Hello,

We are a small 3D-printing workshop that makes accessories for virtual reality. We sell direct, partly as kits, to enthusiasts who build and mend their own gear. They keep asking for a finger-tracking glove, and we would like to make about 100 a year, left hand first. It only has to measure. Nothing needs to push back on the fingers.

We need one curl reading for each of the five digits, rising steadily from open hand to fist. Spread doesn't matter. The thumb of the same hand must also reach a small stick with two tilts and a press, for walking about in the game. Please leave a way to add a button later.

It should fit a size L hand: about 90 mm over the knuckles, with fingertips up to 18 mm thick, the thumb 21 and the little finger 16.5. The middle finger turns through about 230° in all from open hand to fist, and the first joints stretch back 20°. The wearer must be able to make a full fist, and to bend the wrist 50° back and 60° down.

People wear these for hours, indoors at room temperature. Keep it under 250 g, with nothing more than 50 mm above the back of the hand, and no more than 1.5 N of resistance at a fingertip.

Players hit furniture. A 20 N knock on anything that stands up, a 15 N push of the thumb on the stick, or a 20 N tug when something catches must not break it or harm a sensor.

It runs from the computer's USB port, 5 V and 1 W at most, with data on the same lead. An owner must be able to replace a failed sensor with ordinary hand tools.

We have desktop plastic printers and two people at a bench. We can't make moulds or machine metal, so anything we can't print or cut has to be bought ready-made.

Regards

**Design reasoning**

## What a closing fist asks for

The glove has to turn three joints' bending into one number, five times over. The middle finger sets the travel. A line along its back, 12.5 mm from the finger's axis, is drawn 232° × π/180 × 12.5 = 51 mm by a fist. Stretching the hand gives back about 7 mm. So each channel needs 58 mm of travel and some reserve.

The load cases are a 20 N knock, a 15 N thumb push and a 20 N tug. I size for a tug of 23 N.

## How to read a finger

| Option | For | Against |
|---|---|---|
| Bend sensors sewn along each finger | Flat, no moving parts | Sewn in one by one; the owner must unpick the glove to change one |
| String to a reel with a magnet and angle chip | No wear in the sensor | Needs its own bearing, shaft and small board in every reel |
| String to a reel on a potentiometer | The potentiometer is also bearing, shaft and angle sensor | A carbon track wears; about 300° of travel |

I take the third. It needs only printed pieces and common bought parts, and the owner can change it.

## Five reels on one hand

The reel is 33.5 mm across and 24.4 mm deep over the shaft's end. Four laid flat side by side need 134 mm, on a hand 90 mm wide. In two rows they fit, but the rear strings then have to get past the front covers.

Stood on edge, each takes only its depth across the hand. An arched plate with four flats, 30° apart and 45 mm from the arch's centre, gives each reel's 22 mm foot a flat of 24.1 mm. The price is height: 3 mm of foam, 4.4 of plate, 20.8 to the axis and 16.75 of cover make 45 mm. The thumb's reel goes on a flank at the side, turned 20° to aim along the thumb.

The controller would add length and mass on the hand, so it rides on the forearm in a tray 108 mm behind the reels, middle to middle. There it clears them with the wrist bent 60° back.

## The reel: travel and pull

The potentiometer turns 300°, and I keep 15° of that in reserve at the pay-out end. Over 285°, 58 mm of string needs a radius of at least 11.7 mm. I wind at 13.35 mm to the string's middle, which gives 66 mm: 10.5 to give back and 55.9 to pay out.

A flat spiral spring from a badge reel, 3 × 0.15 mm and wound up two turns, gives 7 to 10 N mm. The shaft, once oiled, drags 2.5 N mm.

- Rewinding: (7 − 2.5) / 13.35 = 0.34 N left to keep the string taut.
- At the fingertip: (10 + 2.5) / 13.35 = 0.94 N, before friction in the eyelets.

## Where a snagged string stops

23 N × 13.35 mm = 307 N mm. The spool is keyed into the shaft's 1 mm slit by a web 0.9 thick and 2.6 deep. If the web held that torque, it would see 307 / 6 = 51 N at each side of the shaft, or 22 MPa of mean shear with bending on top, and the potentiometer's own stop would take the same torque.

So the key only turns the wiper. A dog under the spool meets a block in the tensioner 15° before the potentiometer's end. The dog sits at 12 mm radius and takes 25.6 N. Its root is 1.95 × 5.2 mm, and with the load 1.5 mm below it bends at 4.4 MPa.

The 15° also covers the slit's angle, which varies between potentiometers. Each new lot needs a sample checked, and the dog printed at another angle if it is further out.

## Fingers, thumb stick and strings

Caps on the fingertips hold the strings' ends, and nine bands guide them through 2 mm eyelets. The caps' bores leave 18.4, 21.2 and 16.8 mm inside the 0.6 mm knit.

The stick is a bought module on the thumb's side of the index finger. Its band has a saddle 14 × 12 mm that lies on the finger, so most of the thumb's 15 N goes into the finger and not into the ring of the band. That is 15 / 168 = 0.09 MPa on average. The stick stands 3.2 mm off the saddle's middle, so the near edge sees up to 2 × 15 / (14 × 8.4) = 0.26 MPa.

There is no guide on the back of the hand. The index string therefore passes beside its first knuckle, and that joint draws only about 4 mm.

## Materials and processes at 100 a year

| Pieces | Material | Process | What it asks of the shape |
|---|---|---|---|
| Caps, bands, stick mount | PLA | Filament printing | Bands lie flat so that beads run round the finger; caps close at 45° |
| Hand plate, thumb slide, wire cover | PLA | Filament printing | Plate stands on its rear edge, so beads follow the arch; the thumb's slide is a separate piece |
| Holder, tensioner, spool, cover | PLA | Filament printing | Bores upright, overhangs at 45° |
| Tray | PLA | Filament printing | Piers where walls end free, since layers lie across them |
| Pads | Foam, 3 mm | Cut from sheet | The arch pad is warmed over a form |
| Breakout board | FR4 | Etched and assembled outside | Keyed sockets |
| Glove, straps, potentiometers, springs, shims, stick, controller | As bought | Bought | Printed pieces take their sizes |

Printed slides have 0.2 mm of play a side.

The plate is 25 mm wide and 4.4 thick. A strap pull of 40 N that draws its legs together acts 46 mm below the crown: 40 × 46 / (25 × 4.4² / 6) = 23 MPa at most, along the beads.

## Leads past a moving wrist

Fifteen sensor wires and two tails for the later button gather in a loom along the plate's rear edge, and the stick's lead joins it at the plate's tie. It is tied at the plate and at the tray, with a slack loop between them on the little finger's side, so the wrist's movement pulls on no plug. The stick's lead crosses the palm under three hook-and-loop tabs and lifts out with its plug on. The USB plug lies in a notch of the tray, and its lead is tied to the rear wall.

The controller is an ESP32 module in headers. The two tails have their own socket, and each holder has a conduit for them.

## Assembly and repair

1. Clamp the potentiometer to the tensioner with its nut, slide the can into the holder and drive one ST2.2 screw.
2. Lay in the shim and spring, and set the shaft on its anticlockwise stop. Put the spool on until its hub holds the spring but its key is clear of the shaft, turn it twice clockwise and push it home. Knot the string and snap the cover on.
3. Glue the slide, wire cover and the hand's two pads to the plate, then slide the reels on. Drive an ST2.2 lock screw aslant through the back of the thumb's holder and of the end one.
4. Sew the three lead tabs to the palm, then glue bands and caps to the glove and the stick to its band. Glue the third pad to the tray. Strap on the plate and tray, fit the board and controller, plug in and tie the leads.
5. Tie the strings with the glove worn and 10.5 mm drawn off each stop.

For repair, a reel slides off over its detent at about 15 N, once the lock screw is out of the end reel, or of the thumb's. The finger reels leave toward the little finger, so those in the way come off first. The thumb's leaves upward through the index reel's place, so all four come off before it.

## Check against the brief

| Target | Verdict |
|---|---|
| Five curl readings, rising steadily | Missed for the index finger, to be tested for the others. The index reading comes mostly from its outer two joints; its first joint alone reads only over about 35°, then falls back by 0.6 mm. A string guide over that knuckle must make it read throughout, at the price of some friction; where it can stand clear of the knit, and how it keeps the string from slipping off the knuckle's side, has to be worked out |
| Full fist | Missed: bands, caps and stick stop the index finger's first joint 52° and its end joint 53° past the open hand, and the little finger's middle joint at 69°. The thumb must swing clear of the stick first. A smaller stick module is needed, and bands cut back on the palm's side, and caps beyond the 8 mm notch they have there, which costs glue area; how far has to be tried on a hand |
| Stick with two tilts and press | To be tested: the module drawn tilts 25° each way and has a switch, but the smaller one that a fist needs has yet to be chosen; the thumb's reach is to be tried on the hand |
| Later button | Met: tails, conduit and socket are there |
| Size L fingertips | Met as drawn: 18.4, 21.2 and 16.8 mm. The thumb has only 0.2 mm to spare, so the first print is to be tried on, as are glove and plate on a hand 90 mm over the knuckles |
| First joints 20° back | Met for the four fingers, to be tested for the thumb, whose first joint is drawn only swinging aside: it takes about 7 of the 10.5 mm the string can give back |
| Wrist 50° back, 60° down | Met: 60° and 70° |
| Under 250 g | Missed: the estimate is 200 g, but my strength sums take full sections, and with every piece printed solid it comes to about 270 g. At least 20 g, and whatever the string guide and the stick's screws add, must come off pieces that bear little; which ones, and how far, has to be worked out and then weighed |
| 50 mm above the hand | Met: 46 mm at the covers' outer edges |
| 1.5 N at a fingertip | Missed by estimate: 0.94 N before friction, but a fist turns the string through 4 rad, and a friction coefficient of 0.2 makes that 0.94 × e^0.8 = 2.1 N. A slicker cord, or a weaker spring on a freer shaft, has to be worked out, then tested |
| 20 N knock | To be tested. The piers of the tray's walls bend at 20 × 19.4 / 36 = 11 MPa, an estimated 13 at the worst spot. On its detent alone, the end reel would slide off above about 15 N toward the little finger, and the thumb's would slide up until it struck the index reel's cover, partly off its slide. So a screw at 45° locks each of these two. A knock of 20 N low on the reel pulls on it with 20 / cos 45° = 28 N. At the cover's top, 37.5 mm up, it also tips the holder over its back edge, which is 5.2 mm from the screw's line. Until the slide's play is used up the screw alone holds that, with up to 20 × 37.5 / 5.2 = 144 N, which is 144 / (π × 2.2 × 4.6) = 4.5 MPa of shear round its thread; repair takes one more screw. The plate can rock on its foam |
| 15 N on the stick | To be tested: the saddle presses with 0.26 MPa at most, but the bought module and the glue joints are unproven. A 20 N knock on its cap, 30 mm above the saddle, tips the mount with 600 N mm, which the new mount must bear |
| 20 N tug | To be tested: the reel's dog is sized for 23 N, but the cord, its knots and the caps' glue on the knit are unproven. All five reels' wires run free before the loom's tie, so a catch there pulls on their plugs; they need a tie at each reel |
| 5 V, 1 W | Met with the radio off, since data go by the lead: the chip then takes up to 68 mA, the USB bridge about 30 and the sensors 3.5, so 5 × 0.102 = 0.51 W, and nothing is driven |
| Sensor replaced with hand tools | Met for the five finger sensors, with a screwdriver and a 10 mm nut driver; missed for the stick, which is glued on. Its mount must be screwed to the band instead, so that stick, lead and plug come off together; the saddle has to grow for the screws, and their places depend on the smaller module, whose board they must clear |
| Worn for hours | Not shown: carbon tracks of this kind are commonly rated for some 10,000 cycles, which a fist every 10 s uses up in 28 hours. A longer-lived sensor is needed; comfort is to be tried |

The model that follows doesn't have the index string's guide, the smaller stick on its screwed mount, the bands and caps cut back that far, the lighter pieces, the easier string, the longer-lived sensor or the ties for the reels' wires. Its release waits for all of them, and for the weight and the tests in the table, which need first prints with these changes in them.

design.py (build123d, millimetres) builds the pieces and their assembly, and ends with product, the parts list, where each made piece names the folder of its shop programs. Its other words: bodies: what moves as one, the first standing still; joins: how the copies of a body hold; joints: a tree, each at 0 in the pose drawn; stops: copies that meet at the end of a range; couples: gears, screws, belts and cables; springs: their two ends; cables: drawn only; order: each copy with the way it comes from, and how far; show: about six seconds of the product at work; stands: false if it is held, hung or bolted down; mounted: what a wall, door or bench holds; yearly: how many are made in a year; spec: the ratings, loads, sizes and flows of such a product; drives: what moves each axis. Part 1 of 2:

FILE: design.py
"""Finger-tracking glove for virtual reality, left hand.

Each digit draws a string off a sprung spool that turns a potentiometer. Five such reels slide onto an arched plate on the back of the
hand, a thumb stick rides on the index finger, and the controller on the forearm. The glove only measures: it has no motors.
"""
import math
from functools import cache

from build123d import *


LOW = (Align.CENTER, Align.CENTER, Align.MIN)
PLAY = 0.2  # a side, on printed slides
WALL = 1.2
LEAD_IN = 0.4

# Potentiometer, WH148. A reel's frame: Z along the shaft from the mounting face, X toward the fingers, Y away from the hand.
POT_D, POT_DEPTH, POT_TRAVEL, POT_SPARE = 16.5, 9, 300, 45
BUSH_D, BUSH_L, BUSH_PITCH = 7, 6.5, 0.75  # M7 x 0.75
SHAFT_D, SHAFT_L, SLIT_W, SLIT_DEPTH = 6, 15, 1, 6.5  # drawn without its 18-tooth knurl
LUG_R, LUG_W, LUG_T, LUG_H = 7.8, 2.8, 1, 2.4  # the locating lug
ROTOR_D, ROTOR_T, SHAFT_PLAY = 9, 1, 0.03  # the wiper's rotor, which keeps the shaft in the can
NUT_AF, NUT_T = 10, 2
TAB_W, TAB_REACH, TAB_T, TAB_Z = 15, 14, 1.2, -3
PIN_PITCH, PIN_L, PIN_W, PIN_T = 5, 4.5, 1, 0.4
XH_L, XH_W, XH_T = 7.8, 14.8, 5.7  # JST XHP-5 housing, every second way used

# Reel
COVER_D, COVER_FROM, COVER_TO, COVER_FACE, COVER_HOLE = 33.5, 2.6, 14.4, 1, 7.5
SPIGOT_R, SPIGOT_TO, SPIGOT_OVAL = COVER_D / 2 - WALL - PLAY, 5.4, 0.2
BACK_R, RIM_LAND = 14.4, 0.6  # the tensioner's flat back, and its rim
TROUGH_R = SPIGOT_R - 2  # inside the spigot
# Two opposite barbs let the plain skirt go oval, so that the cover snaps on and off with about 30 N.
BARB_CLOCK, BARB_W, BARB_CATCH, BARB_Z, BARB_LAND, BARB_RAMP = 45, 6, 0.3, 3.8, 0.3, 35
NOTCH_W, NOTCH_H = 5, 0.8  # for a fingernail, under the rear barb
NUT_Z, DRIVER_D = 1.4, 14.6  # the nut's seat, in a well that takes a 10 mm nut driver
CUP_R, CUP_FROM, CUP_TO, CUP_SLOT = 9.3, 6.4, 9.6, 1  # the spring's cup
# A shim closes the well over the nut and is the cup's floor. It stands 0.1 off the spool's hub, less than the strip is thick.
SHIM_BORE, SHIM_D, SHIM_T, SHIM_Z = 10, 16, 0.5, CUP_FROM - 0.6  # DIN 988
# Wound up two turns with the shaft on its stop, the spring gives 7 to 10 N mm (0.5 to 0.75 N on the string) against 2.5 N mm of drag.
# The cup has room for 3.3 turns, and 2.8 are used.
SPRING_T, SPRING_W, SPRING_TURNS, SPRING_Z = 0.15, 3, 7, CUP_FROM + 0.1
SPOOL_R, SPOOL_FROM, SPOOL_TO, SPOOL_FLANGE = 14.9, 5.8, COVER_TO - COVER_FACE - 2 * PLAY, 1.6
HUB_R, HUB_FROM, KEY_L = (SHIM_BORE - PLAY) / 2, NUT_Z + NUT_T + PLAY, 2.6
WINDING_LIFT = SHAFT_L - (SPOOL_TO - KEY_L) + PLAY  # so far off its seat the spool's key is clear of the shaft, and its hub still holds the spring
WINDING_R, WINDING_Z, WINDING_TURNS = 13, 10.2, 1.25
# A dog under the spool runs in the tensioner's trough. It meets a block there before the potentiometer reaches its own stop, and takes the
# pull of a snagged string. It is clocked to a shaft whose slit points at the locating lug when it stands POT_SPARE off its anticlockwise stop.
STOP_EARLY, BLOCK_ARC, DOG_ARC, DOG_H = 15, 25, 25, 2.6
BLOCK_FROM = -90  # the block begins at the reel's screw, so that the dog never passes that head
PAY_OUT = POT_TRAVEL - POT_SPARE - STOP_EARLY
SNAG = 23  # newtons that a blocked string holds
KNOT_POCKET_D, KNOT_POCKET_R, KNOT_POCKET_Z = 4, 8, 10.8
STRING_D = 0.7
EXIT_ANGLE, EXIT_Z, EXIT_L, EXIT_W = 46, 8.8, 3.6, 2.2  # where the string leaves the cover, from the top

# Holder
AXIS_H, BASE_T, BASE_REAR, BASE_FRONT, BASE_TO = 20.8, 3.6, -12.5, 18, 12.6
RING_R, RING_W = 11.7, 9.4
# The can slides into the ring and locates the reel. One screw under the cover draws the tensioner onto the holder's neck, and goes 7 into it.
REEL_SCREW = (2.2, 9.5, 4.2, 1.8)  # ISO 7049 ST2.2: thread, length, head across and high
REEL_SCREW_Y, REEL_PILOT_D, REEL_PILOT_L = -12.6, 1.7, 8
# Another such screw locks the end reel and the thumb's, which have no neighbour to keep them on their slides. It goes in at 45 degrees from the
# holder's back, and 6.4 into slide and plate. LOCK_AT is the seat of its head, in the frame of the reel's seat on the plate.
LOCKED, LOCK_AT, LOCK_PILOT_L = ("Thumb", "Little"), (6, 7.8, 4.2), 10
CONDUIT_W, CONDUIT_H, CONDUIT_BORE, CONDUIT_EDGE = 5, 8.2, 3, 1.2
GUSSET_Y = -5
SLIDE_W, SLIDE_L, SLIDE_H, UNDERCUT = 18, 16, 2, 1.4  # the dovetail under each holder
DETENT_H, DETENT_W, DETENT_L, DETENT_AT = 0.7, 4, 2.6, 6.5
LEAF_SPAN = 12  # the strip that bows over the detent: a holder slides on and off with about 15 N
BASE_MID = (BASE_TO - RING_W) / 2

# Hand plate. The hand's frame: origin at the centre of the arch, X toward the fingers, Y toward the little finger.
ARCH_R, ARCH_PITCH, PLATE_FRONT, PLATE_END = 45, 30, 16, -5
PLATE_T = 4.4  # bears a pull of 40 N on the strap without help from the hand
PLATE_REAR, PLATE_CORNER = -SLIDE_W / 2, 4
FLANK_X, FLANK_S, FLANK_FOLD, FLANK_YAW = 4, 21, 52, 20  # the flank that aims the thumb's reel along the thumb
TENON_W = 7  # leaves room for the lock screw beside it
STRAP_W, STRAP_T, BAR_H, SLOT_H = 20, 1.2, 3, 2.6
ELASTIC_D, ELASTIC_X, ELASTIC_Z = 2.5, 12, 4
FOAM_T, FOAM_FRONT, FOAM_FROM, FOAM_FLAT = 3, 12, -74, 10
THUMB_PAD, THUMB_PAD_AT, PAD_CORNER = (20, 16), (-2, -4), 3
WIRE_COVER_L, WIRE_COVER_H = 12, 6.4
LIFT = 13.7  # the arch's centre above the floor

# Glove. at: the first joint; aim: yaw, pitch, roll; bones; bends at the second and third joint; girth: (distance along the digit, radius);
# bands: (distance, size, clock of the eyelet toward the thumb's side); cap: (distance of its rim, size, clock); ranges: left to bend at each joint;
# tail: from the knot to the string's loose end
KNIT, OVERLAP = 0.6, 7
# The caps take a size L hand: inside the knit 21.2 for the thumb, 18.4 for the fingers and 16.8 for the little finger. For another hand they are scaled.
CAPS = {"Thumb cap": (22.4, 22), "Finger cap": (19.6, 23.4), "Little cap": (18, 22)}  # bore, length
DIGITS = {
    "Thumb": dict(at=(34, -44, 7), aim=(-40, -11, 70), bones=(17, 27, 31), bends=(0, 16), ranges=(55, 55, 50),
                  girth=((-7, 9), (5, 13.6), (16, 14), (34, 13), (38, 13), (46, 13.2)),
                  bands=((36, "Thumb band", 26),), cap=(54, "Thumb cap", 16), tail=(0, -4, 1)),
    "Index": dict(at=(60, -18, 35), aim=(-5, 20, 6), bones=(41, 24, 24), bends=(2, 2), ranges=(52, 90, 53),
                  girth=((-7, 10.5), (4, 12.6), (14, 12.5), (29, 11.8), (35, 11.8), (44, 11.6), (55, 10.7), (60, 10.7)),
                  bands=((32, "Stick band", 31), (57, "Medium band", 22)), cap=(66, "Finger cap", 15), tail=(-2, 3, 3)),
    "Middle": dict(at=(65, 8, 39), aim=(3, 13, 0), bones=(45, 28, 26), bends=(2, 2), ranges=(72, 95, 65),
                   girth=((-7, 10.5), (4, 12.4), (18, 11.8), (24, 11.8), (40, 11.8), (56, 10.7), (61, 10.7)),
                   bands=((20, "Large band", -23), (58, "Medium band", -13)), cap=(76, "Finger cap", -15), tail=(-4, 2, -5)),
    "Ring": dict(at=(62, 36, 39), aim=(16, 13, -3), bones=(43, 21, 26), bends=(2, 2), ranges=(72, 95, 65),
                 girth=((-7, 10.5), (3, 12.2), (14, 11.8), (37, 11.8), (52, 12.2)),
                 bands=((17, "Large band", -33), (35, "Large band", -12)), cap=(66, "Finger cap", -6), tail=(0, -2, 4)),
    "Little": dict(at=(47, 53, 29), aim=(33, 3, -8), bones=(29, 24, 25), bends=(7, 10), ranges=(80, 69, 60),
                   girth=((-7, 9.5), (4, 11), (18, 10), (39, 10)),
                   bands=((18, "Small band", -10), (39, "Small band", -9)), cap=(56, "Little cap", -10), tail=(-9, 0, 13)),
}
# The wrist's axis, and how far it bends back and down. The cuff is a long one, and lies under the tray's strap
WRIST_X, WRIST_Z, WRIST_RANGE, CUFF_END = -30, 17, (-60, 70), -130
# Wrist and heel: x, y0, y1, z0, z1, y of the crown, fullness on the thumb's side and on the little finger's
CUFF = (-26, 35, -4, 38, 4, 2.3, 2.3)
WRIST = ((WRIST_X, *CUFF), (-24, *CUFF), (-12, -30, 36, -10, 38, 0, 2.3, 1.7), (2, -35, 36, -11, 38, 0, 2, 1.7), (17, -39, 35, -11, 38, 0, 1.9, 1.7),
         (28, -51, 52, -12, 49, 8, 1.8, 2.7))
WRIST_MID, PALM_FULLNESS = 12, 2.7
# Ribs from the heel to the knuckles: (digit, clock on the back, clock on the palm, first and last distance), or two digits' distances for a web
RIBS = (("Thumb", 40, 40, 6, 26), ("Thumb", -5, 90, 5, 26), ("Thumb", -58, 150, 4, 28),
        (("Thumb", -2, 18), ("Index", -14, 9)),
        ("Index", 60, 135, -9, 17), ("Index", 0, 195, -7, 19), (("Index", -6, 21), ("Middle", -9, 15)),
        ("Middle", 0, 180, -9, 17), (("Middle", -9, 14), ("Ring", -8, 12)),
        ("Ring", -5, 178, -8, 15), (("Ring", -11, 6), ("Little", -1, 17)),
        ("Little", -20, 175, -3, 18), ("Little", -68, 215, -3, 18), ("Little", -110, -110, -3, 18))
# Stations along the ribs: share of the way, rise over the digit on the back and on the palm, thickness of a web
STATIONS = ((0, 1.8, 5, 1), (0.4, 1, 3, 0.95), (0.75, -0.8, -0.5, 0.8), (1, -4, -4, 0.5), (1.04, -9, -9, 0.07))

# Bands and caps
BANDS = {"Thumb band": 26, "Stick band": 23.6, "Large band": 23.6, "Medium band": 21.4, "Small band": 20}  # bores
BAND_W, BAND_T = 4.6, 1.1
STICK_BAND_W, STICK_BAND_BACK = 5.6, 0.7  # the band that carries the stick is wider, and so much thicker over the finger's back
CAP_T, CAP_END, CAP_CROWN = 0.9, 1.2, 3.5
CAP_RELIEF = 8  # the rim is cut back on the palm's side, where the last joint folds
EYE_D, EYE_R, EYE_L, BAND_EYE_H, CAP_EYE_H = 2, 2.1, 5.6, 1, 1.8
KNOT_D = 3.4

# Thumb stick, KY-023 pattern. Its frame: Z along the stick from the board's underside, X along the finger.
STICK_CLOCK, STICK_TILT = 90, 25
STICK_BOARD, STICK_HOLES, STICK_X = (34, 26), (26.5, 20), 0.5
GIMBAL_W, GIMBAL_H, GIMBAL_DIMPLES, STICK_PIVOT, YOKE_D = 16, 9.6, (9, 5), 6.6, 4
DOME_R, DOME_RIM, HAT_D, HAT_TOP = 14.2, 62, 19, 21.5
MOUNT_T, MOUNT_RIM = 1.8, 0.5
SADDLE_W, SADDLE_L, MOUNT_TENON = 14, 12, 8
WIRE_D, TAIL_D, LEAD_D, LEAD_X, LEAD_EYE_L = 1.4, 1.5, 2.4, -8, 2.4  # JST PH contacts take wires up to 1.5 across
# Solder joints under the board, in rows (x, y, turn, pitch, count): two sensors, the lead, the switch and the gimbal's legs
SOLDER = ((STICK_X + 10, 0, 90, 2.5, 3), (STICK_X, -10, 0, 2.5, 3), (LEAD_X, -10.8, 0, 1.5, 3), *((STICK_X - 11.5, k * 3, 0, 3, 2) for k in (-1, 1)),
          *((STICK_X + i * 6.5, k * 6.5, 0, 1, 1) for i in (-1, 1) for k in (-1, 1)))
SOLDER_D, SOLDER_H, SOLDER_ROOM = 1.2, 1.5, 2.8

# Breakout board and tray, far enough up the forearm for the reels to clear them with the wrist bent right back
BOARD, BOARD_CORNER, BOARD_T, BOARD_HOLE = (44, 72), 3, 1.6, 3.2
CONTROLLER, CONTROLLER_X = (28, 52), -4  # ESP32 DevKit, 38 pins
HEADER_ROWS, HEADER_PINS, HEADER_PITCH, HEADER_PIN, HEADER_H = 25.4, 19, 2.54, 0.64, 8.5
BOARD_HOLES = [(CONTROLLER_X + i * HEADER_ROWS / 2, k * 28.5) for i in (-1, 1) for k in (-1, 1)]
PH_PITCH, PH_T, PH_H, PH_PLUG_H, PH_KEY = 2, 4.5, 6, 8, 1.4  # JST PH
SOCKET_X, SOCKET_FIRST, SOCKET_PITCH, STICK_SOCKET_Y, BUTTON_SOCKET_Y = 17.5, -22.6, 9.6, 27.4, -31.2
TRAY_X, TRAY_Y, TRAY_FLOOR, TRAY_WALL, TRAY_POST, TRAY_SLOTS = -108, 4, 2, 2, 6.6, 42
GUARD_H, GUARD_FRONT, BUTTON_GAP = 28, 12, 16
PIER_W, PIER_FOOT, PIER_TOP = 8, 3.2, 1  # stand outside the walls wherever these end free
USB_BODY, USB_AXIS, USB_PLUG_L = (10.6, 6.4), 1.25, 22
WRIST_PAD = (40, 30)
BOARD_SCREW, PILOT_D, BOSS_D = (2.9, 9.5, 5.5, 2.4), 2.3, 6  # ISO 7049 ST2.9
LEAD_Z, PLUG_GRIP = BOARD_T + LEAD_D / 2, 0.04

# Cable ties, 2.5 wide. Each draws its cable against a bar of the plate or the tray
LOOM_D, USB_D = 8.4, 3.4
TIE_W, TIE_T, TIE_HEAD, TIE_BAR, TIE_BAR_W = 2.5, 1, (3.4, 4.4, 4.4), TRAY_WALL, 5.4
TIE_SLOT = (TIE_T + 2 * PLAY, 2 * TIE_BAR_W, TIE_W + 2 * PLAY)
PLATE_TIE_Z, TRAY_TIE_Z, USB_TIE_Y, USB_TIE_Z = 6, 5.2, 24, 21
# The stick's lead lies outside the glove, across the hollow of the palm, under three hook-and-loop tabs. Each is sewn on at one end and
# opens, so that the lead is laid in and lifted out with its plug on.
KEEPER_L, KEEPER_W, KEEPER_T = 18, 8, 0.8
KEEPERS = ((36, -9), (37, 9), (37, 27))  # x, y


def polar(r, angle):
    return r * math.cos(math.radians(angle)), r * math.sin(math.radians(angle))


def ease(t):
    t = min(max(t, 0), 1)
    return t * t * (3 - 2 * t)


# ---------------------------------------------------------------- places

HAND = Pos(0, 0, LIFT)
FACETS = {digit: Rot(X=(1 - k) * ARCH_PITCH) * Pos(0, 0, ARCH_R) for k, digit in enumerate(("Index", "Middle", "Ring", "Little"))}
FLANK = FACETS["Index"] * Pos(FLANK_X, -FLANK_S, 0) * Rot(X=FLANK_FOLD) * Rot(Y=-FLANK_YAW) * Pos(0, -RING_W - BASE_MID, 0)
SEATS = {"Thumb": FLANK, **FACETS}
REELS = {digit: seat * Pos(0, BASE_MID, AXIS_H) * Rot(X=90) for digit, seat in SEATS.items()}
LOCK = Pos(*LOCK_AT) * Rot(X=-45)  # the lock screw, in a seat's frame
WIRE_COVER = FACETS["Index"] * Pos(BASE_FRONT - CONDUIT_W / 2 - 0.5, BASE_MID - BASE_TO - PLAY, 0)
TAIL_Y = ARCH_R / math.cos(math.radians(ARCH_PITCH / 2)) * math.sin(math.radians(2.5 * ARCH_PITCH))  # outside of the plate's far end
TRAY = Pos(TRAY_X, TRAY_Y, CUFF[3] + FOAM_T)
TRAY_SIZE = [side + 2 * (PLAY + TRAY_WALL) for side in BOARD]
BREAKOUT = TRAY * Pos(0, 0, TRAY_FLOOR + TRAY_POST)
SOCKETS = {digit: BREAKOUT * Pos(SOCKET_X, SOCKET_FIRST + k * SOCKET_PITCH, BOARD_T) for k, digit in enumerate(DIGITS)}
STICK_SOCKET = BREAKOUT * Pos(SOCKET_X, STICK_SOCKET_Y, BOARD_T)
BUTTON_SOCKET = BREAKOUT * Pos(SOCKET_X, BUTTON_SOCKET_Y, BOARD_T)
DEVKIT = BREAKOUT * Pos(CONTROLLER_X, 0, BOARD_T + HEADER_H + HEADER_PITCH)
USB = DEVKIT * Pos(0, CONTROLLER[1] / 2, BOARD_T)
# A tie's frame: origin on the face of its bar, X toward the cable, Z along the cable. The tray's two are given in the tray's frame.
PLATE_TIE = Pos(PLATE_REAR, TAIL_Y - TIE_BAR_W / 2 + PLAY, PLATE_TIE_Z) * Rot(Z=180)
TRAY_TIE = Pos(SOCKET_X, TRAY_SIZE[1] / 2 + TIE_T + 2 * PLAY + TIE_BAR, TRAY_TIE_Z) * Rot(Z=90)
USB_TIE = Pos(-TRAY_SIZE[0] / 2, USB_TIE_Y, USB_TIE_Z) * Rot(Z=180) * Rot(X=90)


def knuckles(digit):
    """Distances of a digit's three joints from its first."""
    first, second, _ = DIGITS[digit]["bones"]
    return 0, first, first + second


def along(digit, s):
    """The frame at distance s along a digit: X toward its tip, Z out of its back. The knit rounds each bend."""
    d = DIGITS[digit]
    yaw, pitch, roll = d["aim"]
    frame, start, lean = Pos(d["at"]) * Rot(Z=yaw) * Rot(Y=pitch) * Rot(X=roll), 0, 0
    for joint, bend in zip(knuckles(digit)[1:], d["bends"]):
        lean += bend * (ease(0.5 + (s - joint) / (2 * OVERLAP)) - (s > joint))
        if s > joint:
            frame, start = frame * Pos(joint - start, 0, 0) * Rot(Y=bend), joint
    return frame * Pos(s - start, 0, 0) * Rot(Y=lean)


def worn(digit, s, clock):
    """Where a band or cap sits: its Z along the digit, its -X (the eyelet) turned by clock from the digit's back."""
    return along(digit, s) * Rot(X=clock) * Rot(Y=90)


def band_place(digit, k):
    s, _, clock = DIGITS[digit]["bands"][k]
    return worn(digit, s, clock) * Pos(0, 0, -BAND_W / 2)


def cap_place(digit):
    s, _, clock = DIGITS[digit]["cap"]
    return worn(digit, s, clock)


def band_eye(size):
    return BANDS[size] / 2 + BAND_T + BAND_EYE_H + STICK_BAND_BACK * (size == "Stick band")


def cap_eye(size):
    return CAPS[size][0] / 2 + CAP_T + CAP_EYE_H


def knot_place(digit):
    return cap_place(digit) * Pos(-cap_eye(DIGITS[digit]["cap"][1]), 0, EYE_L)


SADDLE_R = BANDS["Stick band"] / 2 + BAND_T + STICK_BAND_BACK
STICK = along("Index", DIGITS["Index"]["bands"][0][0]) * Rot(X=STICK_CLOCK) * Pos(0, 0, SADDLE_R + MOUNT_T)
STICK_PEGS = [(i * STICK_HOLES[0] / 2, k * STICK_HOLES[1] / 2) for i in (-1, 1) for k in (-1, 1)]


# ---------------------------------------------------------------- the glove

def girth(digit, s):
    rim, size, _ = DIGITS[digit]["cap"]
    rows = (*DIGITS[digit]["girth"], (rim, CAPS[size][0] / 2))
    for (a, r), (b, q) in zip(rows, rows[1:]):
        if s <= b:
            return r + (q - r) * ease((s - a) / (b - a))
    return rows[-1][1]


def on_digit(digit, s, clock, r):
    return (along(digit, s) * Rot(X=clock) * Pos(0, 0, r)).position


@cache
def sleeve_body(digit, k, less=0):
    """The solid of the length that bends at a digit's joint k."""
    ends = [joint - OVERLAP for joint in knuckles(digit)] + [DIGITS[digit]["cap"][0]]
    steps = [ends[k] + (ends[k + 1] - ends[k]) * i / 4 for i in range(5)]
    return Solid.make_loft([worn(digit, s, 0) * Wire.make_circle(girth(digit, s) - less) for s in steps])


def fingertip(bore, length, less=0):
    """Half the outline of the room in a cap: a cylinder that closes at 45 degrees."""
    r, top = bore / 2 - less, length - CAP_END - less
    return [(0, 0), (r, 0), (r, top - r + CAP_CROWN), (CAP_CROWN, top), (0, top)]


def make_glove_sleeve(digit, k):
    with BuildPart() as sleeve:
        add(sleeve_body(digit, k))
        add(sleeve_body(digit, k, KNIT), mode=Mode.SUBTRACT)
        if k == 2:
            tip = Plane(worn(digit, DIGITS[digit]["cap"][0], 0))
            for less, mode in ((0, Mode.ADD), (KNIT, Mode.SUBTRACT)):
                with BuildSketch(Plane(tip.origin, tip.x_dir, -tip.y_dir)):
                    Polygon(*fingertip(*CAPS[DIGITS[digit]["cap"][1]], less), align=None)
                revolve(axis=Axis(tip.origin, tip.z_dir), mode=mode)
    return sleeve.part


def wrist_ring(x, y0, y1, z0, z1, crown, thumb_side, little_side):
    ring, count = [], 2 * len(RIBS) - 2
    for k in range(count):
        c, s = polar(1, 180 - 360 * k / count)
        n = PALM_FULLNESS if s < 0 else little_side if c > 0 else thumb_side
        r = (abs(c) ** n + abs(s) ** n) ** (-1 / n)
        ring.append(Vector(x, crown + r * c * (y1 - crown if c > 0 else crown - y0), WRIST_MID + r * s * (z1 - WRIST_MID if s > 0 else WRIST_MID - z0)))
    return ring


def knuckle_ring(share, back_rise, palm_rise, web):
    back, palm = [], []
    for k, rib in enumerate(RIBS):
        for side, clock, rise in ((back, 1, back_rise), (palm, 2, palm_rise)):
            if len(rib) == 2:
                pair = [(digit, a + share * (b - a), RIBS[k + step][clock]) for (digit, a, b), step in zip(rib, (-1, 1))]
                side.append(sum((on_digit(digit, s, turn, web * (girth(digit, 5) + max(rise, 0))) for digit, s, turn in pair), Vector()) / 2)
            else:
                digit, s = rib[0], rib[3] + share * (rib[4] - rib[3])
                edge = k in (1, len(RIBS) - 2)
                side.append(on_digit(digit, s, rib[clock], girth(digit, max(s, 5)) + ((rise + back_rise) / 2 if edge else rise)))
    return back + palm[-2:0:-1]


@cache
def palm_net():
    """Rings of points on the palm's outside, from the wrist to the webs, rounded along and across."""
    rings = [wrist_ring(*row) for row in WRIST] + [knuckle_ring(*row) for row in STATIONS]
    for _ in range(2):
        rings = [rings[0], *([p + (q - p) * t for p, q in zip(a, b)] for a, b in zip(rings, rings[1:]) for t in (0.25, 0.75)), rings[-1]]
        rings = [[p for k in range(len(r)) for p in (r[k - 2], ((r[k - 2] + r[k - 1]) * 9 - r[k - 3] - r[k]) / 16)] for r in (q[2:] + q[:2] for q in rings)]
    return rings


def on_palm(x, y):
    """The frame on the palm's side nearest to x, y: X across the hand toward the little finger, Z out of the knit."""
    net = palm_net()
    count = len(net[0])
    i, k = min(((i, k) for i in range(1, len(net) - 1) for k in range(count // 2, count - 1)), key=lambda n: math.dist((x, y), tuple(net[n[0]][n[1]])[:2]))
    sideways = net[i][k - 1] - net[i][k + 1]
    return Location(Plane(net[i][k], sideways, sideways.cross(net[i + 1][k] - net[i - 1][k])))


def mitten(rings):
    """The faces on a net of rings, seamed along the webs, and their open rim at the cuff."""
    skin = Face.make_surface_from_array_of_points([ring + ring[:1] for ring in rings], tol=0.1, min_deg=3)
    cuff, webs = skin.edges().filter_by(lambda e: e.is_closed).sort_by(Axis.X)
    marks = [0, *(webs.param_at_point(webs.closest_points(p)[0]) for p in rings[-1][4::4]), 1]
    runs = [webs.trim(a, b) for a, b in zip(marks, marks[1:])]
    return [skin, *(Face.make_surface_from_curves(runs[k], runs[-1 - k].reversed(reconstruct=True)) for k in range(len(runs) // 2))], Wire([cuff])


def lining(rings):
    """The same net, one thickness of knit further in."""
    inside = []
    for before, ring, after in zip([rings[0], *rings], rings[:-3], rings[1:]):
        normals = [(after[k] - before[k]).cross(ring[(k + 1) % len(ring)] - ring[k - 1]).normalized() for k in range(len(ring))]
        inside.append([p - n * KNIT for p, n in zip(ring, normals)])
    return inside


@cache
def skins():
    return mitten(palm_net()), mitten(lining(palm_net()))


def make_glove_palm():
    (outside, hem), (inside, opening) = skins()
    with BuildPart() as palm:
        add(Solid(Shell([*outside, *inside, Face(hem, [opening])])).fix())
        for digit in DIGITS:
            add(sleeve_body(digit, 0), mode=Mode.SUBTRACT)
        add(sleeve_body("Thumb", 1), mode=Mode.SUBTRACT)
    return palm.part


def make_glove_cuff():
    (_, hem), (_, opening) = skins()
    with BuildPart() as cuff:
        extrude(Face(hem, [opening]), WRIST_X - CUFF_END, dir=(-1, 0, 0))
    return cuff.part


def make_keeper():
    """Shut over the lead, which runs along X."""
    r = LEAD_D / 2
    with BuildPart() as keeper:
        with BuildSketch(Plane.YZ):
            Rectangle(KEEPER_L, KEEPER_T, align=(Align.CENTER, Align.MIN))
            for grow, mode in ((KEEPER_T, Mode.ADD), (0, Mode.SUBTRACT)):
                Rectangle(2 * (r + grow), r, align=(Align.CENTER, Align.MIN), mode=mode)
                with Locations((0, r)):
                    Circle(r + grow, mode=mode)
            split(bisect_by=Plane.ZX)
        extrude(amount=KEEPER_W / 2, both=True)
    return keeper.part


# ---------------------------------------------------------------- on the fingers

def eyelet(foot, centre):
    """The outline of an eyelet on the -X side, from radius foot out to its hole at radius centre."""
    with BuildSketch() as eye:
        with Locations((-(foot + centre) / 2, 0)):
            Rectangle(centre - foot, 2 * EYE_R)
        with Locations((-centre, 0)):
            Circle(EYE_R)
            Circle(EYE_D / 2, mode=Mode.SUBTRACT)
    return eye.sketch


def make_band(size):
    r = BANDS[size] / 2
    with BuildPart() as band:
        if size == "Stick band":
            with Locations((-STICK_BAND_BACK / 2, 0)):
                Cylinder(r + BAND_T + STICK_BAND_BACK / 2, STICK_BAND_W, align=LOW)
            # The saddle lies on the finger, which takes the thumb's push on the stick; the mount is glued on it, round a tenon
            with Locations(Rot(Z=180 + STICK_CLOCK - DIGITS["Index"]["bands"][0][2])):
                Box(SADDLE_R, SADDLE_W, SADDLE_L, align=(Align.MIN, Align.CENTER, Align.MIN))
                Box(SADDLE_R + MOUNT_T - PLAY, MOUNT_TENON, BAND_W, align=(Align.MIN, Align.CENTER, Align.MIN))
        else:
            Cylinder(r + BAND_T, BAND_W, align=LOW)
        extrude(eyelet(r, band_eye(size)), EYE_L)
        with BuildSketch(Plane.XZ):  # the bore, with a lead-in on the side that goes on first
            Polygon((0, 0), (r + PLAY, 0), (r, LEAD_IN), (r, SADDLE_L), (0, SADDLE_L), align=None)
        revolve(axis=Axis.Z, mode=Mode.SUBTRACT)
    return band.part


def make_cap(size):
    bore, length = CAPS[size]
    r = bore / 2 + CAP_T
    with BuildPart() as cap:
        Cylinder(r, length, align=LOW)
        fillet(cap.edges().sort_by(Axis.Z)[-1], r - CAP_CROWN)
        extrude(eyelet(bore / 2, cap_eye(size)), EYE_L)
        with BuildSketch(Plane.XZ):
            Polygon(*fingertip(bore, length), align=None)
        revolve(axis=Axis.Z, mode=Mode.SUBTRACT)
        Cone(bore / 2 + PLAY, bore / 2, LEAD_IN, align=LOW, mode=Mode.SUBTRACT)
        with BuildSketch(Plane.YZ):
            RegularPolygon(CAP_RELIEF, 4)
        extrude(amount=r, mode=Mode.SUBTRACT)
    return cap.part


def make_knot():
    with BuildPart() as knot:
        with Locations((0, 0, STRING_D), (0, 0, 2.2 * STRING_D)):
            Torus(KNOT_D / 2 - STRING_D, STRING_D * 0.9)
        Cylinder(KNOT_D / 2 - STRING_D, 3 * STRING_D, align=LOW)
    return knot.part


def make_stick_mount():
    with BuildPart() as mount:
        with BuildSketch():
            RectangleRounded(STICK_BOARD[0] + 2 * MOUNT_RIM, STICK_BOARD[1] + 2 * MOUNT_RIM, 1)
            Rectangle(BAND_W + 2 * PLAY, MOUNT_TENON + 2 * PLAY, mode=Mode.SUBTRACT)
            for x, y, turn, pitch, count in SOLDER:  # a window under each row of solder joints
                with Locations((x, y)):
                    RectangleRounded(pitch * (count - 1) + SOLDER_ROOM, SOLDER_ROOM, 1, rotation=turn, mode=Mode.SUBTRACT)
        extrude(amount=-MOUNT_T)
        with Locations(*STICK_PEGS):
            Cylinder(BOARD_HOLE / 2 - PLAY, BOARD_T + 0.6, align=LOW)
        chamfer(mount.edges().group_by(Axis.Z)[-1], LEAD_IN)
        with BuildSketch(Plane.XZ.offset(STICK_BOARD[1] / 2 + PLAY)):  # the lead is glued in this eye, which relieves its solder joints
            with Locations((LEAD_X, -MOUNT_T)):
                Rectangle(LEAD_D + 2 * (PLAY + WALL), MOUNT_T + LEAD_Z, align=(Align.CENTER, Align.MIN))
            with Locations((LEAD_X, LEAD_Z)):
                Circle(LEAD_D / 2 + PLAY + WALL)
                Circle(LEAD_D / 2 + PLAY, mode=Mode.SUBTRACT)
        extrude(amount=LEAD_EYE_L)
    return mount.part


def make_stick_board():
    with BuildPart() as board:
        with BuildSketch():
            RectangleRounded(*STICK_BOARD, 1)
            with Locations(*STICK_PEGS):
                Circle(BOARD_HOLE / 2, mode=Mode.SUBTRACT)
        extrude(amount=BOARD_T)
        with Locations((STICK_X - GIMBAL_W / 2 - 3.5, 0, BOARD_T)):  # push switch
            Box(7, 10, 4.4, align=LOW)
        with Locations((STICK_X - GIMBAL_W / 2 - 2, 0, BOARD_T)):  # hood over the lever's end, which presses it
            Box(4, 6, 7, align=LOW)
        for x, y, turn, pitch, count in SOLDER:
            with Locations(Pos(x, y, -SOLDER_H) * Rot(Z=turn)):
                with GridLocations(pitch, 0, count, 1):
                    Cone(SOLDER_D / 4, SOLDER_D / 2, SOLDER_H, align=LOW)
    return board.part


def make_stick_gimbal():
    with BuildPart() as gimbal:
        with BuildSketch():
            RectangleRounded(GIMBAL_W, GIMBAL_W, 1.5)
        extrude(amount=GIMBAL_H)
        fillet(gimbal.edges().group_by(Axis.Z)[-1], 1)
        with Locations((0, 0, 0.4)):
            Box(GIMBAL_W - 2.4, GIMBAL_W - 2.4, GIMBAL_H - 1.2, align=LOW, mode=Mode.SUBTRACT)
            Cylinder(GIMBAL_W / 2 - 2, GIMBAL_H, align=LOW, mode=Mode.SUBTRACT)
        with Locations(Pos(0, GIMBAL_W / 2, STICK_PIVOT - BOARD_T) * Rot(X=-90)):  # embossed bearing of the yoke
            Cone(YOKE_D / 2 + 1.4, YOKE_D / 2 + 0.9, 0.5, align=LOW)
            with GridLocations(*GIMBAL_DIMPLES, 2, 2):  # dimples that stake the frame to its base and lid
                Cone(0.8, 0.5, 0.4, align=LOW)
        with Locations(Pos(0, 0, STICK_PIVOT - BOARD_T) * Rot(X=90)):
            Cylinder(YOKE_D / 2 + 0.05, GIMBAL_W + 2, mode=Mode.SUBTRACT)
    return gimbal.part


def make_stick_yoke():
    """Rocks along the finger, and carries the lever's pin; about the pivot."""
    with BuildPart() as yoke:
        with Locations((0, 0.4, 0)):
            Cylinder(YOKE_D / 2, GIMBAL_W + 0.8, rotation=(90, 0, 0))
        Box(7, 11, YOKE_D)
        Box(4.2, 8.4, YOKE_D, mode=Mode.SUBTRACT)
        Cylinder(0.85, 7, rotation=(0, 90, 0), mode=Mode.SUBTRACT)
    return yoke.part


def make_stick_sensor():
    with BuildPart() as sensor:
        with BuildSketch(Plane.YZ.offset(GIMBAL_W / 2)):
            with Locations((0, STICK_PIVOT - BOARD_T)):
                Circle(4.4)
                Rectangle(8.8, STICK_PIVOT - BOARD_T, align=(Align.CENTER, Align.MAX))
        extrude(amount=3)
    return sensor.part


def make_stick():
    """Lever and thumb cap, about the pivot."""
    neck, rim = 4, 90 - DOME_RIM
    with BuildPart() as stick:
        with BuildSketch(Plane.XZ):
            with BuildLine():
                crown, under = math.degrees(math.acos(neck / DOME_R)), math.degrees(math.acos(2 / (DOME_R - 1)))
                Polyline(polar(DOME_R - 1, under), (2, -2), (0, -2), (0, HAT_TOP))
                RadiusArc((0, HAT_TOP), (HAT_D / 2 - 1.2, HAT_TOP - 1.4), 26)
                RadiusArc((HAT_D / 2 - 1.2, HAT_TOP - 1.4), (HAT_D / 2 - 1.2, HAT_TOP - 4.2), 1.45)
                Polyline((HAT_D / 2 - 1.2, HAT_TOP - 4.2), (neck, HAT_TOP - 5), polar(DOME_R, crown))
                RadiusArc(polar(DOME_R, crown), polar(DOME_R, rim), DOME_R)
                Line(polar(DOME_R, rim), polar(DOME_R - 1, rim))
                RadiusArc(polar(DOME_R - 1, rim), polar(DOME_R - 1, under), 1 - DOME_R)
            make_face()
        revolve(axis=Axis.Z)
        Cylinder(0.8, 7, rotation=(0, 90, 0))
    return stick.part


# ---------------------------------------------------------------- the reel

def make_pot_body():
    # The lug clocks the tensioner on the can, and the terminal tab clocks the can in its holder.
    with BuildPart() as pot:
        Cylinder(POT_D / 2, POT_DEPTH, align=(Align.CENTER, Align.CENTER, Align.MAX))
        fillet(pot.edges().sort_by(Axis.Z)[0], 0.8)
        Cylinder(BUSH_D / 2, BUSH_L, align=LOW)
        with Locations((0, LUG_R, 0)):
            Box(LUG_W, LUG_T, LUG_H, align=LOW)
        with Locations((-TAB_REACH / 2, 0, TAB_Z)):
            Box(TAB_REACH, TAB_W, TAB_T)
        with Locations((-TAB_REACH - PIN_L / 2, 0, TAB_Z)):
            with GridLocations(0, PIN_PITCH, 1, 3):
                Box(PIN_L, PIN_W, PIN_T)
        with Locations((0, POT_D / 2 - 1.5, -POT_DEPTH)):  # the dent that stops the wiper
            Box(1.8, 2.6, 3, mode=Mode.SUBTRACT)
        with Locations((0, 0, -POT_DEPTH / 2)):
            Cylinder(SHAFT_D / 2 + SHAFT_PLAY, SHAFT_L, align=LOW, mode=Mode.SUBTRACT)
            Cylinder(ROTOR_D / 2 + PLAY, ROTOR_T + SHAFT_PLAY, align=LOW, mode=Mode.SUBTRACT)
    return pot.part


def make_pot_shaft():
    with BuildPart() as shaft:
        with Locations((0, 0, -POT_DEPTH / 2)):
            Cylinder(SHAFT_D / 2, SHAFT_L + POT_DEPTH / 2, align=LOW)
            Cylinder(ROTOR_D / 2, ROTOR_T, align=LOW)
        chamfer(shaft.edges().sort_by(Axis.Z)[-1], LEAD_IN)
        with Locations((0, 0, SHAFT_L - SLIT_DEPTH)):
            Box(SLIT_W, SHAFT_D + 1, SHAFT_L, align=LOW, mode=Mode.SUBTRACT)
    return shaft.part


def make_pot_nut():
    with BuildPart() as nut:
        with BuildSketch():
            RegularPolygon(NUT_AF / 2, 6, major_radius=False)
            Circle(BUSH_D / 2, mode=Mode.SUBTRACT)
        extrude(amount=NUT_T)
    return nut.part


def make_pot_plug():
    with BuildPart() as plug:
        with Locations((-TAB_REACH - XH_L / 2, 0, TAB_Z)):
            Box(XH_L, XH_W - 1.6, XH_T - 1.6)
        with Locations((-TAB_REACH - XH_L + 0.5, 0, TAB_Z)):
            Box(1, XH_W, XH_T)
        with Locations((-TAB_REACH - XH_L / 2, 0, TAB_Z - XH_T / 2 + 0.4)):  # key ribs
            with GridLocations(0, 2 * PIN_PITCH, 1, 2):
                Box(XH_L, 1, 0.8)
        with Locations((-TAB_REACH - PIN_L / 2, 0, TAB_Z)):
            with GridLocations(0, PIN_PITCH, 1, 3):
                Box(PIN_L, PIN_W, PIN_T - PLUG_GRIP, mode=Mode.SUBTRACT)
        with Locations((-TAB_REACH - XH_L, 0, TAB_Z)):
            with GridLocations(0, PIN_PITCH / 2, 1, 5):
                Box(4, 1.9, 2.4, mode=Mode.SUBTRACT)
    return plug.part


def barbs(play):
    """The cover's two barbs; with play, their pockets in the tensioner."""
    tip, root = SPIGOT_R - BARB_CATCH - play, SPIGOT_R + PLAY + 0.1
    land, ramp = BARB_LAND / 2, (root - tip) / math.tan(math.radians(BARB_RAMP))
    with BuildPart() as ring:
        with BuildSketch(Plane.XZ):
            Polygon((tip, BARB_Z - land), (root, BARB_Z - land - ramp), (root, BARB_Z + land + ramp), (tip, BARB_Z + land), align=None)
        revolve(axis=Axis.Z)
        with BuildSketch(Plane.XY.offset(COVER_FROM)):
            Rectangle(COVER_D, BARB_W + 2 * play, rotation=BARB_CLOCK)
        extrude(amount=SPIGOT_TO, mode=Mode.INTERSECT)
    return ring.part


def make_tensioner():
    hole, well, seat = BUSH_D / 2 + PLAY, DRIVER_D / 2, SHIM_D / 2 + PLAY
    with BuildPart() as tensioner:
        with BuildSketch(Plane.XY.offset(COVER_FROM)):  # the spigot is narrower square to the barbs, where the cover's skirt draws in
            Ellipse(SPIGOT_R, SPIGOT_R - SPIGOT_OVAL, rotation=BARB_CLOCK)
            Circle(TROUGH_R, mode=Mode.SUBTRACT)
        extrude(amount=SPIGOT_TO - COVER_FROM)
        chamfer(tensioner.faces().sort_by(Axis.Z)[-1].outer_wire().edges(), 0.3)
        with BuildSketch(Plane.XZ):
            Polygon((hole + LEAD_IN, 0), (BACK_R, 0), (COVER_D / 2, COVER_FROM - RIM_LAND), (COVER_D / 2, COVER_FROM), (CUP_R + WALL, COVER_FROM),
                    (CUP_R + WALL, CUP_TO), (CUP_R, CUP_TO), (CUP_R, CUP_FROM), (seat + PLAY, CUP_FROM), (seat, CUP_FROM - PLAY), (seat, SHIM_Z),
                    (well, SHIM_Z), (well, NUT_Z), (hole, NUT_Z), (hole, LEAD_IN), align=None)
        revolve(axis=Axis.Z)
        with BuildSketch(Plane(Rot(Z=BLOCK_FROM) * Rot(X=90))):  # the block that stops the spool's dog, from the cup's wall to the spigot
            with Locations((CUP_R, COVER_FROM)):
                Rectangle(TROUGH_R + WALL - CUP_R, SPIGOT_TO - COVER_FROM, align=(Align.MIN, Align.MIN))
        revolve(axis=Axis.Z, revolution_arc=BLOCK_ARC)
        with Locations((0, REEL_SCREW_Y, 0)):  # the screw's hole, and room for its head and the driver
            Cylinder(REEL_SCREW[0] / 2 + PLAY, COVER_FROM, align=LOW, mode=Mode.SUBTRACT)
        with BuildSketch(Plane.XY.offset(COVER_FROM)):
            SlotCenterPoint((0, (REEL_SCREW_Y - COVER_D / 2) / 2), (0, REEL_SCREW_Y), REEL_SCREW[2] + 2 * PLAY)
        extrude(amount=CUP_TO, mode=Mode.SUBTRACT)
        with Locations((0, LUG_R - PLAY, 0)):  # takes the potentiometer's lug, which aims the string's exit
            Box(LUG_W + PLAY, LUG_T + 4 * PLAY, CUP_FROM, align=LOW, mode=Mode.SUBTRACT)
        with Locations((0, -CUP_R - WALL / 2, CUP_FROM)):  # takes the spring's outer end
            Box(CUP_SLOT, 2 * WALL, CUP_TO, align=LOW, mode=Mode.SUBTRACT)
        add(barbs(PLAY / 2), mode=Mode.SUBTRACT)
        with Locations(Rot(Z=BARB_CLOCK + 180) * Pos(SPIGOT_R + PLAY, 0, COVER_FROM - NOTCH_H)):
            Box(2 * WALL, NOTCH_W, NOTCH_H, align=(Align.MIN, Align.CENTER, Align.MIN), mode=Mode.SUBTRACT)
    return tensioner.part


def make_shim():
    with BuildPart() as shim:
        with BuildSketch():
            Circle(SHIM_D / 2)
            Circle(SHIM_BORE / 2, mode=Mode.SUBTRACT)
        extrude(amount=SHIM_T)
    return shim.part


def make_spring():
    """Seven turns that tighten as the string runs out: the inner end is hooked in the spool's hub, the outer through the cup's slot."""
    core, outer, hook = HUB_R + SPRING_T, CUP_R - SPRING_T, CUP_R + WALL + SPRING_T
    ends = [(0, -(-1) ** k * (core + (outer - core) * k / (2 * SPRING_TURNS))) for k in range(2 * SPRING_TURNS + 1)]
    with BuildPart() as spring:
        with BuildSketch(Plane.XY.offset(SPRING_Z)):
            with BuildLine() as strip:
                Line((0, -BUSH_D / 2 - PLAY), ends[0])
                for k, (a, b) in enumerate(zip(ends, ends[1:])):
                    TangentArc(a, b, tangent=((-1) ** k, 0))
                Line(ends[-1], (0, -hook))
                CenterArc((0, 0), hook, -90, -25)
            add(Face(strip.wire().offset_2d(SPRING_T / 2)))
        extrude(amount=SPRING_W, dir=(0, 0, 1))
    return spring.part


def make_spool():
    """Slides on the shaft, and is keyed in its slit. The key only turns the wiper: at the end of the pay-out the dog takes the string's pull.
    The hub floats between the nut and the cover's bead, which keeps the running gaps."""
    bore, over_bush = SHAFT_D / 2 + PLAY / 2, BUSH_D / 2 + 2 * PLAY
    recess, web, root = CUP_R + WALL + 0.5, CUP_TO + 2 * PLAY, SPOOL_FROM + RIM_LAND + SPOOL_R - WINDING_R
    with BuildPart() as spool:
        with BuildSketch(Plane.XZ):
            Polygon((bore, BUSH_L + 2 * PLAY + LEAD_IN), (bore + LEAD_IN, BUSH_L + 2 * PLAY), (over_bush, BUSH_L + 2 * PLAY), (over_bush, HUB_FROM),
                    (HUB_R - LEAD_IN, HUB_FROM), (HUB_R, HUB_FROM + LEAD_IN), (HUB_R, web), (recess, web), (recess, SPOOL_FROM), (SPOOL_R, SPOOL_FROM),
                    (SPOOL_R, SPOOL_FROM + RIM_LAND), (WINDING_R, root), (WINDING_R, SPOOL_TO - SPOOL_FLANGE), (SPOOL_R, SPOOL_TO - SPOOL_FLANGE),
                    (SPOOL_R, SPOOL_TO), (bore, SPOOL_TO), align=None)
        revolve(axis=Axis.Z)
        with BuildSketch(Plane(Rot(Z=BLOCK_FROM + BLOCK_ARC + PAY_OUT) * Rot(X=90))):  # the dog
            with Locations((recess, SPOOL_FROM)):
                Rectangle(TROUGH_R - 2 * PLAY - recess, DOG_H, align=(Align.MIN, Align.MAX))
        revolve(axis=Axis.Z, revolution_arc=DOG_ARC)
        with Locations((0, -HUB_R, 0)):  # takes the spring's inner end
            Box(CUP_SLOT, HUB_R, web, align=LOW, mode=Mode.SUBTRACT)
        with Locations((0, 0, SPOOL_TO - KEY_L)):  # key, in the shaft's slit
            Box(SLIT_W - PLAY / 2, SHAFT_D + 2, KEY_L, align=LOW)
        with Locations((-KNOT_POCKET_R, 0, KNOT_POCKET_Z)):
            Cylinder(KNOT_POCKET_D / 2, SPOOL_TO, align=LOW, mode=Mode.SUBTRACT)
            Box(WINDING_R + 1 - KNOT_POCKET_R, EYE_D, 1.2, align=(Align.MAX, Align.CENTER, Align.MIN), mode=Mode.SUBTRACT)  # the string's way to its knot
    return spool.part


def make_cover():
    r, shroud = COVER_D / 2, SPOOL_R + 2 * PLAY  # the gap round the spool's rim is too narrow for the string
    inside, bead = COVER_TO - COVER_FACE, SPOOL_TO + PLAY
    with BuildPart() as cover:
        with BuildSketch(Plane.XZ):
            Polygon((r - WALL + PLAY, COVER_FROM), (r, COVER_FROM), (r, COVER_TO - LEAD_IN), (r - LEAD_IN, COVER_TO), (COVER_HOLE / 2, COVER_TO),
                    (COVER_HOLE / 2, bead), (HUB_R, bead), (HUB_R, inside), (shroud, inside), (shroud, SPOOL_FROM), (r - WALL, SPIGOT_TO),
                    (r - WALL, COVER_FROM + PLAY), align=None)
        revolve(axis=Axis.Z)
        add(barbs(0))
        with BuildSketch(Plane(Rot(Z=-EXIT_ANGLE) * Pos(0, r, EXIT_Z) * Rot(X=90))):
            SlotOverall(EXIT_L, EXIT_W)
        extrude(amount=1.5 * WALL, both=True, mode=Mode.SUBTRACT)
    return cover.part


def dovetail(play=0):
    """The outline of a slide, standing on y = 0."""
    wide, neck = SLIDE_W / 2 + play, SLIDE_W / 2 - UNDERCUT + play * 1.5
    side = [(neck, 0), (wide, wide - neck), (wide, SLIDE_H + play)]
    return side + [(-x, y) for x, y in reversed(side)]

def make_holder():
    floor = -AXIS_H
    with BuildPart() as holder:
        with BuildSketch(Plane.XY.offset(-RING_W)):
            Circle(RING_R)
            Polygon((-RING_R, 0), (-RING_R, floor), (BASE_FRONT, floor), (BASE_FRONT, floor + CONDUIT_H), (RING_R - 1.5, GUSSET_Y), align=None)
            fillet(vertices().sort_by_distance((BASE_FRONT, floor + CONDUIT_H, 0))[0], CONDUIT_EDGE)
        extrude(amount=RING_W)
        with BuildSketch(Plane.XY.offset(-RING_W)):
            Polygon((BASE_REAR, floor), (BASE_FRONT, floor), (BASE_FRONT, floor + CONDUIT_H), (BASE_FRONT - CONDUIT_W, floor + CONDUIT_H),
                    (BASE_FRONT - CONDUIT_W, floor + BASE_T), (BASE_REAR, floor + BASE_T), align=None)
            fillet(vertices().sort_by_distance((BASE_FRONT, floor + CONDUIT_H, 0))[0], CONDUIT_EDGE)
        extrude(amount=RING_W + BASE_TO)
        with BuildSketch():  # conduit for the tails of an optional button
            with Locations((BASE_FRONT - CONDUIT_W / 2, floor + CONDUIT_H / 2)):
                SlotOverall(CONDUIT_BORE + 1.6, CONDUIT_BORE, rotation=90)
        extrude(amount=RING_W + BASE_TO, both=True, mode=Mode.SUBTRACT)
        CounterSinkHole(POT_D / 2 + PLAY, POT_D / 2 + PLAY + LEAD_IN, RING_W, 90)
        with Locations((0, REEL_SCREW_Y, 0)):  # blind, so that the ring's back stays plain
            CounterSinkHole(REEL_PILOT_D / 2, REEL_PILOT_D / 2 + LEAD_IN, REEL_PILOT_L, 90)
        with Locations(REELS["Middle"].inverse() * SEATS["Middle"] * LOCK):  # the lock screw's hole, and room for its head and the driver
            Cylinder(REEL_SCREW[0] / 2 + PLAY, LOCK_PILOT_L, align=(Align.CENTER, Align.CENTER, Align.MAX), mode=Mode.SUBTRACT)
            Cylinder(REEL_SCREW[2] / 2 + PLAY, LOCK_PILOT_L, align=LOW, mode=Mode.SUBTRACT)
        with Locations((-RING_R / 2 - 1, 0, TAB_Z - TAB_T / 2 - PLAY)):  # passes the terminal tab, and keeps the can from turning
            Box(RING_R, TAB_W + 2 * PLAY, RING_W, align=LOW, mode=Mode.SUBTRACT)
        with BuildSketch(Plane.XY.offset(BASE_MID - SLIDE_L / 2)):  # the groove's closed end stops on the slide
            with Locations((0, floor)):
                Polygon(*dovetail(PLAY), align=None)
        extrude(amount=RING_W + BASE_TO, mode=Mode.SUBTRACT)
        roof, catch, wide = floor + SLIDE_H + PLAY, BASE_MID + DETENT_AT + DETENT_L / 2 - PLAY / 2, SLIDE_W / 2 + PLAY
        haunch = catch - wide + LEAF_SPAN / 2
        with BuildSketch(Plane.XZ.offset(-roof)):  # this window frees the leaf from the groove's roof, and the detent drops into it
            Polygon((-wide, haunch), (wide, haunch), (LEAF_SPAN / 2, catch), (-LEAF_SPAN / 2, catch), align=None)
        extrude(amount=SLIDE_H + PLAY - BASE_T, mode=Mode.SUBTRACT)
    return holder.part


# ---------------------------------------------------------------- on the back of the hand

def make_slide():
    """A dovetail pad with its detent, in a seat's frame."""
    with BuildPart() as slide:
        with BuildSketch(Plane.XZ):
            Polygon(*dovetail(), align=None)
        extrude(amount=SLIDE_L / 2, both=True)
        with BuildSketch(Plane.YZ):
            with Locations((-DETENT_AT, SLIDE_H)):
                Polygon((-DETENT_L / 2, 0), (DETENT_L / 2, 0), (PLAY, DETENT_H), (-PLAY, DETENT_H), align=None)
        extrude(amount=DETENT_W / 2, both=True)
    return slide.part


def make_thumb_slide():
    # A piece of its own, glued into the flank so that neither needs supports
    with BuildPart() as slide:
        add(make_slide())
        with BuildSketch():
            Rectangle(TENON_W, TENON_W, rotation=45)
        extrude(amount=-PLATE_T)
        with Locations(LOCK):  # pilot for the lock screw, which goes on into the plate
            Cylinder(REEL_PILOT_D / 2, LOCK_PILOT_L, align=(Align.CENTER, Align.CENTER, Align.MAX), mode=Mode.SUBTRACT)
    return slide.part


def across(place, y, z=0):
    """A point of a seat, seen along the hand."""
    p = (place * Pos(0, y, z)).position
    return p.Y, p.Z


def make_tie(cable_d):
    """Drawn tight round a cable and a bar, its tail cut off."""
    with BuildPart() as tie:
        for grow, mode in ((TIE_T, Mode.ADD), (0, Mode.SUBTRACT)):
            r, side = cable_d / 2 + grow, TIE_BAR_W / 2 + grow
            with BuildSketch():
                with BuildLine():
                    FilletPolyline((cable_d / 2, r), (0, side), (-TIE_BAR - grow, side), (-TIE_BAR - grow, -side), (0, -side), (cable_d / 2, -r), radius=grow + 0.1)
                    ThreePointArc((cable_d / 2, -r), (cable_d / 2 + r, 0), (cable_d / 2, r))
                make_face()
            extrude(amount=TIE_W / 2, both=True, mode=mode)
        with Locations((cable_d, 0, 0)):
            Box(*TIE_HEAD, align=(Align.MIN, Align.CENTER, Align.CENTER))
    return tie.part


def make_hand_plate():
    half, inner = ARCH_R * math.tan(math.radians(ARCH_PITCH / 2)), ARCH_R - PLATE_T
    rear, far = Plane.YZ.offset(PLATE_REAR), -2 * FLANK_S
    tail, toe = (inner, 0), across(FACETS["Index"], far)[0]
    with BuildPart() as room:
        with BuildSketch(rear):
            with BuildLine():
                crest = across(FACETS["Index"], 0, -PLATE_T)
                Polyline(crest, across(FACETS["Index"], far, -PLATE_T), (toe, PLATE_END), (tail[0], PLATE_END), tail)
                RadiusArc(tail, crest, -inner)
            make_face()
        extrude(amount=PLATE_FRONT - PLATE_REAR, dir=(1, 0, 0))
        split(bisect_by=Plane(FLANK).offset(-PLATE_T), keep=Keep.BOTTOM)
        fillet(room.edges().sort_by_distance((FLANK * Pos(0, SLIDE_L, 0)).position)[0], 5)
    with BuildPart() as plate:
        with BuildSketch(rear):
            Polygon((toe, PLATE_END), (TAIL_Y, PLATE_END), *(across(facet, half) for facet in reversed(FACETS.values())), across(FACETS["Index"], far), align=None)
        extrude(amount=PLATE_FRONT - PLATE_REAR)
        split(bisect_by=Plane(FLANK), keep=Keep.BOTTOM)
        add(room.part, mode=Mode.SUBTRACT)
        with Locations(*FACETS.values()):
            add(make_slide())
        with Locations(FLANK):  # takes the thumb slide's tenon
            Box(TENON_W + 2 * PLAY, TENON_W + 2 * PLAY, 3 * PLATE_T, rotation=(0, 0, 45), mode=Mode.SUBTRACT)
        with Locations(*(SEATS[digit] * LOCK for digit in LOCKED)):  # blind pilots for the lock screws
            Cylinder(REEL_PILOT_D / 2, LOCK_PILOT_L, align=(Align.CENTER, Align.CENTER, Align.MAX), mode=Mode.SUBTRACT)
        with BuildSketch(Plane.XZ):  # rounded front corners, strap slots and holes for the elastic
            with Locations((PLATE_FRONT, PLATE_END)):
                Rectangle(2 * PLATE_CORNER, 2 * PLATE_CORNER)
            with Locations((PLATE_FRONT - PLATE_CORNER, PLATE_END + PLATE_CORNER)):
                Circle(PLATE_CORNER, mode=Mode.SUBTRACT)
            with Locations(((PLATE_REAR + PLATE_FRONT) / 2, PLATE_END + BAR_H + SLOT_H / 2)):
                RectangleRounded(STRAP_W + 1, SLOT_H, 0.8)
            with Locations((ELASTIC_X, ELASTIC_Z)):
                Circle(ELASTIC_D / 2 + 0.5)
        extrude(amount=2 * ARCH_R, both=True, mode=Mode.SUBTRACT)
        with Locations(PLATE_TIE * Pos(-TIE_BAR, 0, 0)):  # for the loom's tie
            Box(*TIE_SLOT, align=(Align.MAX, Align.CENTER, Align.CENTER), mode=Mode.SUBTRACT)
    return plate.part


FOAM_R = ARCH_R - PLATE_T - FOAM_T


def make_arch_pad():
    with BuildPart() as pad:
        with BuildSketch(Plane.YZ.offset(PLATE_REAR)):
            with BuildLine():
                for r in (FOAM_R, FOAM_R + FOAM_T):
                    CenterArc((0, 0), r, 90 + FOAM_FROM, ARCH_PITCH - FOAM_FROM)
                Line(polar(FOAM_R, 90 + FOAM_FROM), polar(FOAM_R + FOAM_T, 90 + FOAM_FROM))
                Polyline(*(across(FACETS["Index"], y, z - PLATE_T) for y, z in ((0, 0), (-FOAM_FLAT, 0), (-FOAM_FLAT, -FOAM_T), (0, -FOAM_T))))
            make_face()
        extrude(amount=FOAM_FRONT - PLATE_REAR, dir=(1, 0, 0))
    return pad.part


def make_flat_pad(size):
    with BuildPart() as pad:
        with BuildSketch():
            RectangleRounded(*size, PAD_CORNER)
        extrude(amount=FOAM_T)
    return pad.part


def make_wire_cover():
    """Carries the index holder's conduit on toward the thumb's; both are empty until a button is fitted and its tails are drawn through."""
    with BuildPart() as cover:
        with BuildSketch(Plane.XZ):
            Rectangle(CONDUIT_W + 1, WIRE_COVER_H, align=(Align.CENTER, Align.MIN))
            fillet(vertices().group_by(Axis.Y)[-1], 1.2)
            with Locations((0, WIRE_COVER_H / 2 + 0.4)):
                Circle(CONDUIT_BORE / 2 + PLAY, mode=Mode.SUBTRACT)
        extrude(amount=WIRE_COVER_L)
        split(bisect_by=Plane(WIRE_COVER.inverse() * FLANK).offset(-PLAY), keep=Keep.BOTTOM)  # mitred to the flank, so that the thumb's reel slides past
    return cover.part


def flank_y(x, z):
    """Where the flank's outside is."""
    p = Plane(FLANK)
    return p.origin.Y - (p.z_dir.X * (x - p.origin.X) + p.z_dir.Z * (z - p.origin.Z)) / p.z_dir.Y


def make_hand_strap():
    """Under the heel of the hand, with an eye round each of the plate's bars."""
    bar, belly, wrap = PLATE_END + BAR_H / 2, WRIST[3][3] - STRAP_T / 2, PLATE_T / 2 + STRAP_T / 2 + 0.4
    with BuildPart() as strap:
        for side in (-1, 1):
            x = (PLATE_REAR + PLATE_FRONT + side * STRAP_W) / 2
            ends = []
            for y, out in ((flank_y(x, bar) + PLATE_T / 2, -1), (TAIL_Y - PLATE_T / 2, 1)):
                ends.append([(out * 24, belly - 1.5), (y + out * wrap, bar - 4.5), (y + out * wrap, bar + BAR_H - 0.6), (y - out * wrap, bar + BAR_H - 0.6),
                             (y - out * wrap, bar - 3.4), (out * 20, belly)])
            with BuildSketch(Plane.YZ.offset(x)):
                with BuildLine() as run:
                    FilletPolyline(*ends[0], *reversed(ends[1]), radius=1.2)
                add(Face(run.wire().offset_2d(STRAP_T / 2)))
        loft(ruled=True)
    return strap.part
